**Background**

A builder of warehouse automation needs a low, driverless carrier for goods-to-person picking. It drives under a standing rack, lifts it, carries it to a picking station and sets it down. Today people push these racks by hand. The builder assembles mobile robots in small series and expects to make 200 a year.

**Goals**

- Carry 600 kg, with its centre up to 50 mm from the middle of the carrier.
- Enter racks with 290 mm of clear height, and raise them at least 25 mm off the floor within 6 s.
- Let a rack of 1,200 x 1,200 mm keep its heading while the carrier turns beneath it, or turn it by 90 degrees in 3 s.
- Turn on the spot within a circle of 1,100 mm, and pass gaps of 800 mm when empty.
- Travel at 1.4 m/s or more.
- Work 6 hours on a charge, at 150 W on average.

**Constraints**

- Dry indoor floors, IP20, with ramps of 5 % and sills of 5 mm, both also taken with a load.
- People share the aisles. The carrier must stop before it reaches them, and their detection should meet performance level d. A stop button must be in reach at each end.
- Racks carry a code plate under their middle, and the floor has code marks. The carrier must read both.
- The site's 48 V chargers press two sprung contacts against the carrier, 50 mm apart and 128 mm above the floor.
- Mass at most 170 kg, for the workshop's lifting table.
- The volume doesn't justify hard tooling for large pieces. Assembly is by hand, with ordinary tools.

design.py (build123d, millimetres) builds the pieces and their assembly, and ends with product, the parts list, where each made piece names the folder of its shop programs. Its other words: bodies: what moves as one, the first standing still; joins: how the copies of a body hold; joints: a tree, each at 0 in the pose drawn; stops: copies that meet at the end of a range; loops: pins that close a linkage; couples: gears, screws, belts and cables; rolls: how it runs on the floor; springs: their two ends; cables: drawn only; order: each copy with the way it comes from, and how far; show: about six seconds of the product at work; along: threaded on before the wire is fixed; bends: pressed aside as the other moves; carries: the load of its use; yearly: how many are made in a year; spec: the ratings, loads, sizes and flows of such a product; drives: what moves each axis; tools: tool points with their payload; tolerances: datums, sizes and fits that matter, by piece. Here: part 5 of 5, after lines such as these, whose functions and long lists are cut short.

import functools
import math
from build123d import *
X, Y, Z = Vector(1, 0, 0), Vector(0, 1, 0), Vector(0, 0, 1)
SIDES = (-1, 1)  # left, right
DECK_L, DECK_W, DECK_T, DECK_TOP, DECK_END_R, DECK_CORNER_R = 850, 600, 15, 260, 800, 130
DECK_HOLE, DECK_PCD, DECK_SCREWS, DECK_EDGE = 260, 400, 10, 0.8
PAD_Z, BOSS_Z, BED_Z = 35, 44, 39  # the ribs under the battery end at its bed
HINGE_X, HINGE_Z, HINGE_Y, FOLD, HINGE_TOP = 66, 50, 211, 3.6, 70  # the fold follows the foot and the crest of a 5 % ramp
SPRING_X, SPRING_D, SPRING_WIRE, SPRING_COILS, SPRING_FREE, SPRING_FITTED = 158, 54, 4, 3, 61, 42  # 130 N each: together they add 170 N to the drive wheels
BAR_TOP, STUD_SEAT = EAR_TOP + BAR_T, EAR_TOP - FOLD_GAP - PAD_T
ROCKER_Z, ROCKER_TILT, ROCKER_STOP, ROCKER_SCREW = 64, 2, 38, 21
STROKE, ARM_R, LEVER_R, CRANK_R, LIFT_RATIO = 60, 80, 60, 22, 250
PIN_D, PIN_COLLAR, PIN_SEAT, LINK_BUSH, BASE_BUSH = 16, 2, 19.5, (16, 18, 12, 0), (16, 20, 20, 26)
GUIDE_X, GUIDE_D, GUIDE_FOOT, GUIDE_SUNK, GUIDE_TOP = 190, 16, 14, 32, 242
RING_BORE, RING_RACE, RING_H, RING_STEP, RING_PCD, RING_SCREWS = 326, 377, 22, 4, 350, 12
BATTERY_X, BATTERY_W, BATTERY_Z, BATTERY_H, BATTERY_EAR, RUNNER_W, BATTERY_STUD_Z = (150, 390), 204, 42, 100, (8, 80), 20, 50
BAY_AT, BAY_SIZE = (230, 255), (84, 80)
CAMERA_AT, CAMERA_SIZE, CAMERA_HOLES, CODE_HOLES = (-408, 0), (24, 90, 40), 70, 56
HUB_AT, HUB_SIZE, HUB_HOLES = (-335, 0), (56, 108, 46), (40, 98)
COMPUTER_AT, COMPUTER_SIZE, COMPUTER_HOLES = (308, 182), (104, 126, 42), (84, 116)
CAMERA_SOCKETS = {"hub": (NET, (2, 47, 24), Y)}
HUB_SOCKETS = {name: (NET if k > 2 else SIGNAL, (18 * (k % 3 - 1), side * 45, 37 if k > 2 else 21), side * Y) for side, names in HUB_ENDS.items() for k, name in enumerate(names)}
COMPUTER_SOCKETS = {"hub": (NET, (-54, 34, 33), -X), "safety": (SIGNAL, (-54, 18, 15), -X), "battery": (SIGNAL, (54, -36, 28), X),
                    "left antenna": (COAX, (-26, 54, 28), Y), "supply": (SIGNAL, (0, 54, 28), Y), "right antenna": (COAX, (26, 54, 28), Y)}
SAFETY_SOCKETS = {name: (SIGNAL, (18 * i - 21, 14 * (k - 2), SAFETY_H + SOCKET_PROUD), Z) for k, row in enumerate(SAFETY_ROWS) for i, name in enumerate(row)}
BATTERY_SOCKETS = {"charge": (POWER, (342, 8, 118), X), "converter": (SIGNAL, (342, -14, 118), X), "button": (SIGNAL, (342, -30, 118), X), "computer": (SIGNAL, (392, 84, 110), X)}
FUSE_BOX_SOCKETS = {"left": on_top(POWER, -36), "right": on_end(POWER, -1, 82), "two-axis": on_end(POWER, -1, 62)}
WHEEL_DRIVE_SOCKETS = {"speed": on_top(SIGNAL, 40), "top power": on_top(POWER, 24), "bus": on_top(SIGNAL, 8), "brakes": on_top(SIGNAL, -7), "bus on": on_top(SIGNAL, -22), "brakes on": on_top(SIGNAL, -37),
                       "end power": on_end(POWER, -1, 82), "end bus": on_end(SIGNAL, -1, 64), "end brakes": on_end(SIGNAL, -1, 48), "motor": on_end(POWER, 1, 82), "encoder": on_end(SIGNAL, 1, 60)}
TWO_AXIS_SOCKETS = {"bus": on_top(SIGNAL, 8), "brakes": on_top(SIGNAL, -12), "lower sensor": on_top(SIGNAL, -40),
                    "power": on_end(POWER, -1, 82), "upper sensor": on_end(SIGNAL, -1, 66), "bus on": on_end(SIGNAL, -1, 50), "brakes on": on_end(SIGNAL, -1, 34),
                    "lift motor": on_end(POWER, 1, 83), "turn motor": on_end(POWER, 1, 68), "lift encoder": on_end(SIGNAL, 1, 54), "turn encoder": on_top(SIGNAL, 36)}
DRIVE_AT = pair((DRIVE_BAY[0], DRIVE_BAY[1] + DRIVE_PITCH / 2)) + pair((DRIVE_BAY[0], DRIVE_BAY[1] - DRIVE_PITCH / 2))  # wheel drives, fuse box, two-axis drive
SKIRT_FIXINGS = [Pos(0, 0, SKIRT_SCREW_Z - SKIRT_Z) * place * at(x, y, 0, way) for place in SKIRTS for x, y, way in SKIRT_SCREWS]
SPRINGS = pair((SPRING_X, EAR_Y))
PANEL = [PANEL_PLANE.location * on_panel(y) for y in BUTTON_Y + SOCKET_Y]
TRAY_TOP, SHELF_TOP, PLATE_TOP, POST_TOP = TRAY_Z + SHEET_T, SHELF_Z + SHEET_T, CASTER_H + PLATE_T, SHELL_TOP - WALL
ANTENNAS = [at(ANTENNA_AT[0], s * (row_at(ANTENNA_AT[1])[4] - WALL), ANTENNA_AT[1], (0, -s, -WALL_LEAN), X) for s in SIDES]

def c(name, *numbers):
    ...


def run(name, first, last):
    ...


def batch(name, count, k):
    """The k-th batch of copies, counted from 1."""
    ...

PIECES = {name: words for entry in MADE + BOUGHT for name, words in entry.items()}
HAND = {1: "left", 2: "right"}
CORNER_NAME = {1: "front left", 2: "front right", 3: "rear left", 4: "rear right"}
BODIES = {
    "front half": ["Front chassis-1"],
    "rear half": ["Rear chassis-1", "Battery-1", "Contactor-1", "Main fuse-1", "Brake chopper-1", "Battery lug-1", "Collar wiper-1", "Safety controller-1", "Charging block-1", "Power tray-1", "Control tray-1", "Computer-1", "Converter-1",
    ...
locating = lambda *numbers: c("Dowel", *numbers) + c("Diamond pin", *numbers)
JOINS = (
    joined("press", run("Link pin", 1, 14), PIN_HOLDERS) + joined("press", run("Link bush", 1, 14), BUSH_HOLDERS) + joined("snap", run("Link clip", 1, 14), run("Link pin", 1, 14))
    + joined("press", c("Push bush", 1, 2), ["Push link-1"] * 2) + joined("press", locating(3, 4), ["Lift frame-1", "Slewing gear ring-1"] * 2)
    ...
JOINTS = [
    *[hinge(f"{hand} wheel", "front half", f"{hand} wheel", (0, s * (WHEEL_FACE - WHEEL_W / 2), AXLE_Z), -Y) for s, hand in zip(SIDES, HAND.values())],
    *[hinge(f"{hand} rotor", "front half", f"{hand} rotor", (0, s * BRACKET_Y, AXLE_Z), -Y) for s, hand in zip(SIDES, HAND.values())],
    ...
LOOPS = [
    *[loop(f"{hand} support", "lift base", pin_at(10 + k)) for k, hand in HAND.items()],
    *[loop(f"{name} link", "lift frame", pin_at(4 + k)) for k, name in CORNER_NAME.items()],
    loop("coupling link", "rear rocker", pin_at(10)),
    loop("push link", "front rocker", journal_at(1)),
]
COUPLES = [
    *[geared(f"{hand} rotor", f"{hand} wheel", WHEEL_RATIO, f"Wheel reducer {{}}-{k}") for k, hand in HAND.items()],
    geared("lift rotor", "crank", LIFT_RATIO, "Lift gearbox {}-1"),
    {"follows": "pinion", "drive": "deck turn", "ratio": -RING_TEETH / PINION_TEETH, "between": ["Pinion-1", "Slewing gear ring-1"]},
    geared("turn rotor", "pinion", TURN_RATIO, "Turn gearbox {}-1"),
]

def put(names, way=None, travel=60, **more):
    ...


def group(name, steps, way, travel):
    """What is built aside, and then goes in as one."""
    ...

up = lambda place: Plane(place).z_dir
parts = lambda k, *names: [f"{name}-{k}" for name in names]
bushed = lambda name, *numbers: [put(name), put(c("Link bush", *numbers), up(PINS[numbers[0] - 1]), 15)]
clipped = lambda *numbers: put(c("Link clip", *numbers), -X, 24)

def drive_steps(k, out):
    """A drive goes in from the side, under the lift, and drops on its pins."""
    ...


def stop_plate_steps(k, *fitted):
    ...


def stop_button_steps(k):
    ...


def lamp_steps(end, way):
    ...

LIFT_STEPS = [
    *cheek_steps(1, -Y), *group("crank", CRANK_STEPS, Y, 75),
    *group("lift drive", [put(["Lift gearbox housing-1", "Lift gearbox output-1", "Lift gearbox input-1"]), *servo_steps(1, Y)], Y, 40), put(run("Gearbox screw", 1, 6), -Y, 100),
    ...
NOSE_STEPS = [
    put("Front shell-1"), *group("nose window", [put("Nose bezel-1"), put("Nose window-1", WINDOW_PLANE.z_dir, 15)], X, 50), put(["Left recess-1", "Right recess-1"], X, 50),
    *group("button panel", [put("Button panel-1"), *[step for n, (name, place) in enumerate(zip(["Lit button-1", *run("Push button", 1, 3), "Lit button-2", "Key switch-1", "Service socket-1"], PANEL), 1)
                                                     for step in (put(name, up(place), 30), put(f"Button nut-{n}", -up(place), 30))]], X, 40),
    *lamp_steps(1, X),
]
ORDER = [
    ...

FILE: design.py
    *group("floor camera", [put("Camera plate-1"), put("Floor camera-1", Z, 20), put(c("Floor camera screw", 1, 2), Z, 50), put("Ring light-2", -Z, 20), put(run("Light screw", 1, 4), -Z, 20)], Z, 30),
    put(c("Mount screw", 7, 8), Z, 50), put("Cable comb-1", Z, 30), put(c("Comb screw", 1, 2), Z, 60), put(c("Battery stud", 1, 2), Z, 30), *stop_plate_steps(1), *stop_plate_steps(2, *stop_button_steps(2)),
    *group("lift", LIFT_STEPS, Z, 200), *[put(f"Base pivot screw-{k}", s * Y, 150) for k, s in zip(HAND, SIDES)],
    *[step for k, s in zip(HAND, SIDES) for step in (*group(f"{HAND[k]} support", bushed(f"Support link-{k}", 10 + k, 12 + k), s * Y, 160), clipped(10 + k, 12 + k))],
    *drive_steps(1, -Y), *drive_steps(2, Y), put(c("Fold buffer", 1, 2), Z, 35), put(c("Spring bracket", 1, 2), Z, 60), put(run("Spring bracket screw", 1, 4), Z, 80), put(c("Preload spring", 1, 2), Z, 60),
    *[step for k in HAND for step in group(f"{HAND[k]} fold stop", [put(f"Fold stud-{k}"), put(f"Fold buffer-{k + 2}", -Z, 45)], Z, 90)], put(c("Fold stud screw", 1, 2), Z, 110),
    # The deck's two pins are pressed in on the bench, with the anvil under the geared ring: no force goes through the balls.
    *group("slewing ring", [put(["Slewing gear ring-1", "Slewing inner ring-1"]), put(locating(4), Z, 20)], Z, 40),
    put(run("Ring screw", 1, RING_SCREWS), Z, 40), put("Pinion-1", Z, 45), put("Pinion washer-1", Z, 15), put("Pinion screw-1", Z, 30),
    put(c("Lift skirt", 1, 2), Z, 90), *[put(f"Skirt screw-{n}", up(place), 20) for n, place in enumerate(SKIRT_FIXINGS, 1)],
    put("Dish-1", Z, 30), put("Ring light-1", Z, 30), put(run("Dish screw", 1, 4), Z, 35),
    *[put(name, path=[[0, 0, 12], [0, s * 140, 0]]) for name, s in (("Fuse box-1", -1), ("Two-axis drive-1", 1))], put(c("Servo drive", 1, 2), Z, 200), put(run("Drive screw", 1, 16), Z, 200),
    put(["Contactor-1", "Brake chopper-1", "Safety controller-1"], Z, 220), put(run("Bay screw", 1, 8), Z, 220), put("Battery-1", X, 330), put(c("Battery screw", 1, 2), Z, 140),
    *group("charging block", [put("Charging block-1"), put(c("Block sleeve", 1, 2), Z, 90), put(c("Charging contact", 1, 2), X, 35),
                              *[put(c(name, 1, 2), -X, 20) for name in ("Contact lug", "Terminal washer", "Contact nut")]], X, 60), put(c("Block screw", 1, 2), Z, 140),
    put(run("Tray post", 1, 6), Z, 20), put(["Power tray-1", "Control tray-1"], Z, 70), put(run("Tray screw", 1, 6), Z, 70), put(["Computer-1", "Converter-1", "Precharge relay-1"], Z, 70),
    put(run("Unit screw", 1, 8) + c("Unit screw", 13, 14), Z, 70),
    put(run("Board post", 1, 4), Z, 70), put("Distribution board-1", Z, 70), put(run("Board screw", 1, 4), Z, 70), put(c("Shelf post", 1, 2), Z, 200),
    *group("nose shelf", [put("Nose shelf-1"), put("Depth camera-1", Z, 20), put(c("Depth camera screw", 1, 2), -Z, 20), put("Camera hood-1", -X, 20), put("Hood gasket-1", -X, 20),
                          put("Sensor hub-1", Z, 50), put(run("Unit screw", 9, 12), Z, 50), put("Shelf post-3", Z, 50)], Z, 140),
    put(c("Lidar post", 1, 2), Z, 200), put(["Lidar plate-1", "Speaker-1"], Z, 200), put(run("Mount screw", 1, 6), Z, 200), put(run("Shell post", 1, 8) + c("Tail post", 1, 2), Z, 200),
    put(run("Rail post", 1, 4), Z, 30), put(c("Side rail", 1, 2) + ["Cross rail-1"], Z, 110), put(run("Rail screw", 1, 6), Z, 110),
    put(["Main fuse-1", "Battery lug-1"], Z, 40), put(c("Terminal washer", 3, 4), Z, 40), put(c("Terminal screw", 1, 2), Z, 50),
    *group("front shell", NOSE_STEPS, -X, 480), *group("rear shell", [put("Rear shell-1"), *lamp_steps(2, -X), *[put(f"Antenna-{k}", up(ANTENNAS[k - 1]), 20) for k in HAND]], X, 480),
    *stop_button_steps(1), put("Lidar-1", Z, 110), put(run("Lidar screw", 1, 4), Z, 110), put("Bumper strip-1", -X, 350), put("Bumper strip-2", X, 350),
    *group("front cover", [put("Front cover-1"), put("Lidar liner-1", -Z, 20)], Z, 90), *group("rear cover", [put("Rear cover-1"), put("Collar wiper-1", -Z, 45)], Z, 80),
    put(run("Cover screw", 1, 8) + ["Nose screw-1"], Z, 80),
    *[step for k, s in zip(HAND, SIDES) for step in (*group(f"{HAND[k]} wheel", [put(f"Wheel rim-{k}"), put(f"Wheel tread-{k}", in_place="poured")], s * Y, 60),
                                                     put(batch("Wheel screw", 6, k), s * Y, 30), put(f"Hub cap-{k}", s * Y, 20), put(batch("Hub screw", 6, k), s * Y, 20))],
    put("Deck-1", Z, 30), put(run("Deck screw", 1, DECK_SCREWS), Z, 40),
]

FRONT, REAR, BASE, FRAME = "front half", "rear half", "lift base", "lift frame"
RED, BLUE, ORANGE, GREEN, GREY, TEAL, VIOLET, YELLOW, BLACK_LEAD = (f"{colour} rubber" for colour in ("red", "blue", "orange", "green", "grey", "#2a8a8a", "#6a3a9a", "yellow", "black"))
BEND = 3.3  # bend radius, in diameters


def cable(d, finish, *runs):
    """A cable along straight runs with round bends; a run is the body that it is tied to, and its corners."""
    corners = [(body, Vector(point)) for body, *points in runs for point in points]
    ways = [(b - a).normalized() for (_, a), (_, b) in zip(corners, corners[1:])]
    through = [(*corners[0], ways[0])]
    for (body, point), before, after in zip(corners[1:], ways, ways[1:]):
        leg = BEND * d * math.tan(math.radians(before.get_angle(after)) / 2)
        through += [(body, point - before * leg, before), (body, point + after * leg, after)]
    through.append((*corners[-1], ways[-1]))
    kept = [stop for stop, following in zip(through, through[1:]) if (following[1] - stop[1]).length > 0.5] + through[-1:]
    return {"d": d, "finish": finish, "through": [[body, list(point), list(way)] for body, point, way in kept]}


def outlets(sockets, centre, z):
    """The sockets of a unit in its place, each as its mouth and the way that it faces."""
    return {name: (Vector(*centre, z) + Vector(mouth), way) for name, (_, mouth, way) in sockets.items()}


def out_of(socket, length):
    """A cable's first two corners: it runs straight through its plug before it bends."""
    mouth, way = socket
    return mouth, mouth + way * length


def into(socket, length):
    return out_of(socket, length)[::-1]


CAMERA, HUB = outlets(CAMERA_SOCKETS, CAMERA_AT, SHELF_TOP), outlets(HUB_SOCKETS, HUB_AT, SHELF_TOP)
COMPUTER, SAFETY, PACK = outlets(COMPUTER_SOCKETS, COMPUTER_AT, TRAY_TOP), outlets(SAFETY_SOCKETS, BAY_AT, PAD_Z), outlets(BATTERY_SOCKETS, (0, 0), BATTERY_Z)
LEFT, RIGHT, FUSES, AXES = (outlets(sockets, centre, PAD_Z) for sockets, centre in zip((WHEEL_DRIVE_SOCKETS, WHEEL_DRIVE_SOCKETS, FUSE_BOX_SOCKETS, TWO_AXIS_SOCKETS), DRIVE_AT))

# 48 V: battery, 60 A and 160 A for 10 s -> slow main fuse 60 A, bolted on the plus terminal -> contactor -> fuse box, on two cores of 16 mm2 that are tied
#   under the cross rail and on the left side rail. From its three slow 30 A fuses, 2 x 6 mm2 run to each wheel drive and to the two-axis drive of lift and turn.
#   Both wheels at peak torque and full speed draw 104 A; lift and turn work only at standstill.
#   The precharge relay with its 22 ohm resistor fills the drives before the contactor closes.
#   The brake chopper lies behind the contactor, and burns what a full battery cannot take: 0.9 kJ a stop, 2.2 kW at first.
#   The power button switches the battery's protection. The charging contacts feed that, at 20 A; it leaves them dead until the charger answers.
# 24 V: battery's 5 A fused outlet -> converter, 8 A -> safety controller -> the drives' logic, 0.5 A, and through its two relay contacts in series -> all four brakes, 1.5 A;
#   converter -> distribution board -> computer 2 A, safety controller 0.5 A, sensor hub 1.5 A and the rear lamps.
# Motors: each has one cable from its drive for three phases, earth and the brake (wheels 20 A, 4G2.5 + 2 x 0.5; lift and turn 11 A,
#   4G1.5 + 2 x 0.5; three times as much at peak), and one for its encoder. A brake opens only while its drive and the safety controller both feed it.
# Stop: both stop buttons, both bumpers, the key switch, both wheels' speed, and the lidar's field and ready outputs -> safety controller.
#   Every stop is a watched ramp (SS1): the motors brake at 1.5 m/s2, with 42 N m a wheel and 52 down a 5 % ramp, and the brakes close at standstill.
#   Then, or at once if a wheel leaves the ramp, the controller takes away torque and brake supply. After a stop button it also drops the contactor,
#   which its mirror contact watches. Quick stop and safe torque off run in the CAN cable from drive to drive.
#   The controller picks the lidar's protective field by the speed: 2 m at 1.57 m/s. Loaded and downhill the ramp needs 1.52 m of it, with reaction and allowances.
#   Backward, where the lidar does not look, it allows 0.15 m/s. After a reset it lets the robot creep away from a pressed bumper. The computer stays on.
#   The key switch asks for pushing: the controller keeps torque and contactor off and opens both wheel brakes. A stop button, a bumper or 0.3 m/s closes them.
# Signals: lidar, depth, floor and deck cameras (with their ring lights), home sensor, buttons, service socket, speaker and front lamps
#   -> sensor hub -> computer. Both end sensors -> two-axis drive. Battery CAN and both antennas -> computer.
# What rides on the lift frame hangs in loops between two combs behind the turn motor. The deck carries no cable.
# The long runs are tied to the side rails, the cross rail and the wings of the nose shelf. Behind the side rails they run free, and bend with the chassis.
CABLES = [
    cable(8, RED, [REAR, (284, -86, 161), (257, -86, 161), (257, -205, 161), (255, -220, 133), (244, -270, 130), (244, -270, 95)]),  # main fuse to contactor
    cable(8, BLUE, [REAR, (284, -57, 150.7), (255, -57, 150.7), (249, -115, 161), (249, -212, 161), (244, -229, 138), (244, -229, 121)]),  # battery minus to chopper
    cable(8, RED, [REAR, (216, -270, 95), (216, -270, 114), (187, -262, 156)], [FRONT, (66, -262, 156), (-166, -262, 156)]),  # contactor to fuse box
    cable(8, BLUE, [REAR, (216, -229, 121), (216, -229, 154), (129, -242, 161), (110, -248, 156)], [FRONT, (66, -248, 156), (-194, -248, 156)]),  # minus from chopper to fuse box
    cable(5, RED, [REAR, (210, -270, 91), (184, -270, 91), (205, -242, 130), (230, -229, 142), (230, -229, 113)]),  # contactor to chopper
    cable(10, ORANGE, [FRONT, *out_of(FUSES["left"], 28), (-214, -265, 178), *into(LEFT["top power"], 28)]),  # fuse box to left wheel drive
    cable(10, ORANGE, [FRONT, *out_of(FUSES["two-axis"], 59), (-328, -198, 123), (-328, -124, 123), (-286, -1, 131), (-328, 128, 123), (-328, 246, 123), *into(AXES["power"], 14)]),  # fuse box to two-axis drive
    cable(10, ORANGE, [FRONT, *out_of(FUSES["right"], 15), (-319, -244, 115), (-336, -211, 125), (-339, -188, 123), (-339, -117, 123), (-300, -47, 145), (-300, 57, 159), (-339, 127, 123), (-339, 236, 123), *into(RIGHT["end power"], 24)]),  # fuse box to right wheel drive
    cable(5, RED, [REAR, (416.6, -25, 147), (416.6, -25, 167), (358, 3, 160), (342, 3, 160)]),  # plus contact to battery
    cable(5, BLUE, [REAR, (416.6, 25, 147), (416.6, 25, 167), (356, 13, 160), (342, 13, 160)]),  # minus contact to battery
    cable(12, ORANGE, [FRONT, (-12, -224, 124), (-19, -224, 124), (-82, -239, 130), (-126, -281, 117), *into(LEFT["motor"], 18)]),  # left wheel motor and brake
    cable(12, ORANGE, [FRONT, (-12, 224, 124), (-58, 224, 124), *into(RIGHT["motor"], 24)]),  # right wheel motor and brake

    cable(10, ORANGE, [FRAME, (-196, -13.6, 164), (-196, 96, 164)], [FRONT, (-196, 96, 70), (-196, -46, 70), (-141, -7, 40), (-111, 89, 40), (-94, 198, 98), *into(AXES["turn motor"], 35)]),  # turn motor and brake
    cable(10, ORANGE, [BASE, (-102, 57, 139), (-102, 131, 139)], [FRONT, (-111, 208, 103), *into(AXES["lift motor"], 33)]),  # lift motor and brake
    cable(6, GREEN, [FRAME, (-219, -111, 147), (-204.9, -111, 132.9), (-179, -33, 156), (-183, 10, 164), (-183, 96, 164)], [FRONT, (-183, 96, 70), (-183, -6, 70), (-154, -7, 95), (-128, 219, 106), (-143, 230, 164), *into(AXES["turn encoder"], 32)]),  # turn encoder
    cable(6, GREEN, [BASE, (-102, 138, 100), (-102, 193, 100)], [FRONT, *into(AXES["lift encoder"], 32)]),  # lift encoder
    cable(6, GREEN, [FRONT, (-30.8, -108, 75), (-59.8, -108, 75), (-47, -146, 60), (-45, -220, 86), (-95, -255, 94), *into(LEFT["encoder"], 16)]),  # left wheel encoder
    cable(6, GREEN, [FRONT, (-30.8, 108, 75), (-57.8, 108, 75), *into(RIGHT["encoder"], 23)]),  # right wheel encoder
    cable(6, VIOLET, [REAR, *out_of(SAFETY["bus"], 16), (186, 266, 155)], [FRONT, (66, 266, 155), (-134, 266, 155), *into(RIGHT["bus"], 31)]),  # safety controller to right wheel drive: bus, quick stop and torque off
    cable(6, VIOLET, [FRONT, *out_of(RIGHT["bus on"], 29), *into(AXES["bus"], 31)]),  # right wheel drive to two-axis drive: bus, quick stop and torque off
    cable(6, VIOLET, [FRONT, *out_of(AXES["bus on"], 29), (-348, 235, 121), (-348, 126, 121), (-391, -2, 121), (-348, -127, 121), (-348, -194, 121), (-306, -297, 104), *into(LEFT["end bus"], 13)]),  # two-axis drive to left wheel drive: bus, quick stop and torque off
    cable(6, YELLOW, [FRONT, (-352.4, -236.8, 157), (-369.4, -219.8, 157), (-360, -188, 121), (-360, -109, 121), (-390, -36, 121), (-391, 30, 135), (-360, 108, 121), (-360, 189, 121), (-312, 243, 168), (-158, 242, 155), (66, 242, 155)], [REAR, (184, 242, 155), *into(SAFETY["lidar"], 16)]),  # lidar's outputs and field inputs to safety controller
    cable(6, TEAL, [REAR, *out_of(COMPUTER["hub"], 24), (112, 236, 155)], [FRONT, (66, 236, 155), (-149, 236, 155), (-330, 239, 174), *into(HUB["computer"], 48)]),  # computer to sensor hub
    cable(6, TEAL, [FRONT, (-339.7, -224.1, 157), (-353.1, -210.7, 157), *into(HUB["lidar"], 24)]),  # lidar to sensor hub
    cable(6, TEAL, [FRONT, *out_of(CAMERA["hub"], 46), *into(HUB["depth camera"], 39)]),  # depth camera
    cable(6, TEAL, [FRONT, (-20, 0, 122), (-39, 0, 122), (-73, 1, 38), (-270, -65, 38), *into(HUB["floor camera"], 47)]),  # floor camera
    cable(6, TEAL, [FRAME, (-20, -12, 180), (-52, -12, 180), (-173, -12, 164), (-173, 96, 164)], [FRONT, (-173, 96, 70), (-173, -19, 70), (-200, -50, 38), (-274, -72, 38), (-309, -95, 139), *into(HUB["deck camera"], 34)]),  # deck camera
    cable(4, GREY, [FRAME, (-190.2, -61.8, 185.5), (-190.2, -61.8, 172.5), (-169, -7, 159), (-164, 10, 164), (-164, 96, 164)], [FRONT, (-164, 96, 70), (-164, -11, 70), (-185, -58, 37), (-274, -84, 37), (-285, -84, 64), (-317, -77, 117), *into(HUB["home"], 17)]),  # home sensor
    cable(5, GREY, [REAR, *out_of(PACK["converter"], 24), (390, -158, 139), (364, -158, 139)]),  # battery to converter
    cable(5, GREY, [REAR, (272, -168, 139), (245, -168, 139), (259, -196, 156), (320, -204, 152.6), (320, -204, 130.6)]),  # converter to distribution board
    cable(4, GREY, [REAR, (272, -148, 139), (251, -148, 139), (272, -100, 169), (260, -76, 178), (248, -40, 172), (248, 271, 172), *into(SAFETY["brake supply"], 13)]),  # converter to safety controller: logic and brakes
    cable(4, GREY, [REAR, *out_of(SAFETY["brakes"], 16), (191, 261, 154)], [FRONT, (66, 261, 154), (-140, 261, 154), *into(RIGHT["brakes"], 23)]),  # safety controller to right wheel drive: logic, brakes and release
    cable(4, GREY, [FRONT, *out_of(RIGHT["brakes on"], 23), *into(AXES["brakes"], 24)]),  # right wheel drive to two-axis drive: logic, brakes and release
    cable(4, GREY, [FRONT, *out_of(AXES["brakes on"], 22), (-354, 212, 120), (-354, 128, 120), (-355, 113, 126), (-387, 0, 126), (-361, -103, 132), (-354, -128, 120), (-354, -196, 120), (-313, -246, 93), *into(LEFT["end brakes"], 17)]),  # two-axis drive to left wheel drive: logic, brakes and release
    cable(5, GREY, [REAR, (272, -204, 130.6), (272, -204, 146.6), (267, -156, 173), (260.5, -111, 172.5), (260.5, 124, 172.5), (262, 159, 177), (282, 259, 164), *into(COMPUTER["supply"], 32)]),  # distribution board to computer
    cable(4, GREY, [REAR, (272, -220, 130.6), (272, -220, 149.6), (217, -235, 151), (162, -241, 154)], [FRONT, (66, -241, 154), (-138, -241, 154), (-208, -234, 141), (-323, -236, 126), *into(HUB["supply"], 20)]),  # distribution board to sensor hub
    cable(4, GREY, [REAR, (272, -236, 130.6), (272, -236, 172.6), (241, -104, 172), (241, 276, 172), *into(SAFETY["supply"], 11)]),  # distribution board to safety controller
    cable(4, YELLOW, [FRONT, *out_of(RIGHT["speed"], 40), (-150, 257, 154), (66, 257, 154)], [REAR, (199, 257, 154), *into(SAFETY["right speed"], 29)]),  # right wheel speed to safety controller
    cable(4, YELLOW, [FRONT, *out_of(LEFT["speed"], 18), (-153, -260, 165), (-134, -255, 154), (66, -255, 154)], [REAR, (110, -255, 154), (182, -232, 175), (233, -205, 172), (233, 100, 172), (239, 170, 184), (224, 214, 173), *into(SAFETY["left speed"], 14)]),  # left wheel speed to safety controller
    cable(4, YELLOW, [REAR, *out_of(SAFETY["contactor"], 27), (226, 209, 172), (237, 177, 172), (237, -265, 172), (230, -317, 72), (230, -293, 72)]),  # safety controller to contactor: coil and mirror contact
    cable(3, YELLOW, [REAR, *out_of(SAFETY["precharge"], 12), (224, 226, 169), (242, 171, 177), (244.5, 146, 171.5), (244.5, -100, 171.5), (268, -129, 179), (356, -196, 154), (356, -196, 142)]),  # safety controller to precharge relay
    cable(4, YELLOW, [FRONT, (-387.9, 153.1, 114.4), (-377.6, 150, 112.3), (-332, 235, 90), (-213, 247, 154), (66, 247, 154)], [REAR, (196, 247, 154), *into(SAFETY["front stop"], 26)]),  # front stop button
    cable(4, YELLOW, [REAR, (396, -121, 114.4), (392.1, -121, 113.6), (376, -113, 109), (282, -102, 162), (253, -51, 183), (252, -40, 172), (252, 100, 172), (270, 235, 172), *into(SAFETY["rear stop"], 14)]),  # rear stop button
    cable(3, YELLOW, [FRONT, (-276, 324, 37.5), (-276, 324, 42.5), (-204, 315, 124), (-148, 253.5, 153.5), (66, 253.5, 153.5)], [REAR, (193, 253.5, 153.5), *into(SAFETY["front bumper"], 14)]),  # front bumper
    cable(3, YELLOW, [REAR, (276, 324, 37.5), (276, 324, 40.5), (261, 318, 99), *into(SAFETY["rear bumper"], 28)]),  # rear bumper
    cable(4, VIOLET, [REAR, *out_of(COMPUTER["safety"], 29), (233, 219, 122), *into(SAFETY["computer"], 17)]),  # computer to safety controller
    cable(4, VIOLET, [REAR, *out_of(COMPUTER["battery"], 25), *into(PACK["computer"], 34)]),  # computer to battery
    cable(3, RED, [REAR, (358, -210, 142), (358, -210, 160), (295, -293, 126), (259, -270, 91), (250, -270, 91)]),  # precharge relay to contactor's inlet
    cable(3, RED, [REAR, (368, -210, 142), (368, -210, 159), (306, -279, 135), (216, -292, 91), (216, -276, 91)]),  # precharge relay to contactor's outlet
    cable(2.5, GREY, [FRAME, (31, 0, 220.5), (31, 0, 180), (20, 0, 180)]),  # deck ring light
    cable(2.5, GREY, [FRONT, (31, 0, 104), (31, 0, 126), (20, 0, 126)]),  # floor ring light
    cable(3, GREY, [BASE, (-237.5, 254, 151.6), (-237.5, 280, 151.6)], [FRONT, (-266, 265, 155), *into(AXES["lower sensor"], 15)]),  # lower end sensor
    cable(3, GREY, [BASE, (-282.5, 254, 151.6), (-282.5, 271, 151.6)], [FRONT, *into(AXES["upper sensor"], 21)]),  # upper end sensor
    cable(3, GREY, [FRONT, (-328, 252, 84), (-328, 252, 90), (-324, 229, 115), *into(HUB["speaker"], 11)]),  # speaker
    cable(4, GREY, [FRONT, (-383.7, -249.1, 59.5), (-373.4, -242.9, 59.5), (-366, -198, 120), (-366, -128, 120), (-361, -99, 128), *into(HUB["lamp"], 13)]),  # front left lamp
    cable(4, GREY, [FRONT, (-383.7, 249.1, 59.5), (-374.3, 243.4, 59.5), (-366, 199, 120), (-366, 128, 120), (-360, 100, 130), *into(HUB["right lamp"], 14)]),  # front right lamp
    cable(4, GREY, [REAR, (383.7, 249.1, 59.5), (370, 240.9, 59.5), (368, 251, 120), (341, 237, 166), (256, 119, 178), (256, 100, 172), (256, -139, 172), (275, -234, 172), (272, -252, 140.6), (272, -252, 130.6)]),  # rear right lamp
    cable(4, GREY, [REAR, (383.7, -249.1, 59.5), (370, -240.9, 59.5), (367, -254, 131), (320, -252, 160.6), (320, -252, 130.6)]),  # rear left lamp
    cable(2, BLACK_LEAD, [REAR, (228, 314.3, 140), (228, 309.3, 140), *into(COMPUTER["right antenna"], 14)]),  # right antenna
    cable(2, BLACK_LEAD, [REAR, (228, -314.3, 140), (228, -310.3, 140), (278, -151, 170), (264, -100, 171), (264, 172, 171), (278, 247, 169), *into(COMPUTER["left antenna"], 22)]),  # left antenna
    cable(3, GREY, [FRONT, (-424, 7, 62), (-424, 7, 68), (-397, 54, 114), *into(HUB["buttons"], 23)]),  # buttons
    cable(3, YELLOW, [FRONT, (-428, 72, 63), (-428, 72, 75), (-400, 95, 113), (-370, 126, 119.5), (-370, 200, 119.5), (-322, 233, 135), (-189, 245, 147), (-148, 250.5, 153.5), (66, 250.5, 153.5)], [REAR, (198, 250.5, 153.5), *into(SAFETY["key"], 14)]),  # key switch to safety controller
    cable(4, GREY, [FRONT, (-424, 106, 62.5), (-424, 106, 66.5), (-433, 103, 84), *into(HUB["service"], 33)]),  # service socket
    cable(3, GREY, [FRONT, (-424, -68, 62), (-424, -68, 79), (-392, -99, 116), (-370, -128, 119.5), (-370, -199, 119.5), (-316, -239, 129), (-212, -237, 136), (-140, -268, 153.5), (66, -268, 153.5)], [REAR, (192, -268, 153.5), (337, -87, 159), *into(PACK["button"], 27)]),  # power button to battery
    *[cable(2.5, GREY, [FRONT, (a * Pos(-7.5, 0, -19)).position, (b * Pos(7.5, 0, -19)).position]) for a, b in zip(PANEL, PANEL[1:5])],  # from button to button
]

on_level = lambda move, seconds, **more: {"move": {**move, "chassis fold": 0}, "seconds": seconds, **more}
product = {
    "name": "Under-ride lifting mobile robot, 600 kg",
    "yearly": 200,
    "pieces": PIECES,
    "bodies": BODIES,
    "joins": JOINS,
    "joints": JOINTS,
    "loops": LOOPS,
    "couples": COUPLES,
    "stops": [
        {"joint": "lift", "at": 0, "between": ["Guide sleeve-1", "Buffer-1"]}, {"joint": "lift", "at": STROKE, "between": ["Rocker lever-1", "Stop sleeve-2"]},
        {"joint": "chassis fold", "at": -FOLD, "between": ["Fold buffer-1", "Spring bracket-1"]}, {"joint": "chassis fold", "at": FOLD, "between": ["Fold buffer-3", "Spring bracket-1"]},
        *[{"joint": "caster rocker", "at": s * ROCKER_TILT, "between": ["Caster rocker-1", "Front chassis-1"]} for s in SIDES],
    ],
    "springs": [{"copy": f"Preload spring-{k}", "from": ["front half", [*p, BAR_TOP]], "to": ["rear half", [*p, BAR_TOP + SPRING_FITTED]]} for k, p in enumerate(SPRINGS, 1)],
    "bends": [["Collar wiper-1", name] for name in c("Lift skirt", 1, 2) + ["Lift frame-1"]],
    "rolls": {"along": list(-X), "wheels": [[f"{hand} wheel", f"Wheel tread-{k}"] for k, hand in HAND.items()] + [[f"{name} caster", f"Caster wheel-{k}"] for k, name in CORNER_NAME.items()]},
    "drives": [
        *[{"joint": f"{hand} wheel", "by": parts(k, "Wheel motor stator", "Wheel motor rotor"), "rated": 33, "peak": 95, "speed": 1200, "brake": True} for k, hand in HAND.items()],
        # The motor turns the crank. The force is that of mid-stroke, where it is least, and the speed is the mean of a loaded lift
        {"joint": "lift", "by": parts(1, "Servo stator", "Servo rotor"), "rated": 7500, "peak": 15000, "speed": STROKE / 5, "brake": True},
        {"joint": "deck turn", "by": parts(2, "Servo stator", "Servo rotor"), "rated": 195, "peak": 500, "speed": 100, "brake": True},
    ],
    "tools": [{"on": "Deck-1", "at": [0, 0, DECK_TOP], "payload_kg": 600}],
    "carries": [{"on": ["Deck-1"], "newtons": 5900}],
    "tolerances": {name: {"features": [{"at": [d / 2 + 0.02, 0, z], "size": "js6"}]}
                   for name, d, z in (("Link pin", PIN_D, -PIN_SEAT / 2), ("Guide rod", GUIDE_FOOT, -GUIDE_SUNK / 2))},
    "cables": CABLES,
    "order": ORDER,
    "show": [on_level({"roll": 400}, 1.5), on_level({"lift": STROKE}, 1.5), on_level({"deck turn": 180}, 1.8), on_level({"roll": 0}, 1.5, light=True), on_level({"lift": 0}, 1.2)],
    "spec": {"grams": 130000, "size": [938, 698, 260], "volts": 48, "watts": 150, "run_hours": 6, "ip": 20},
}
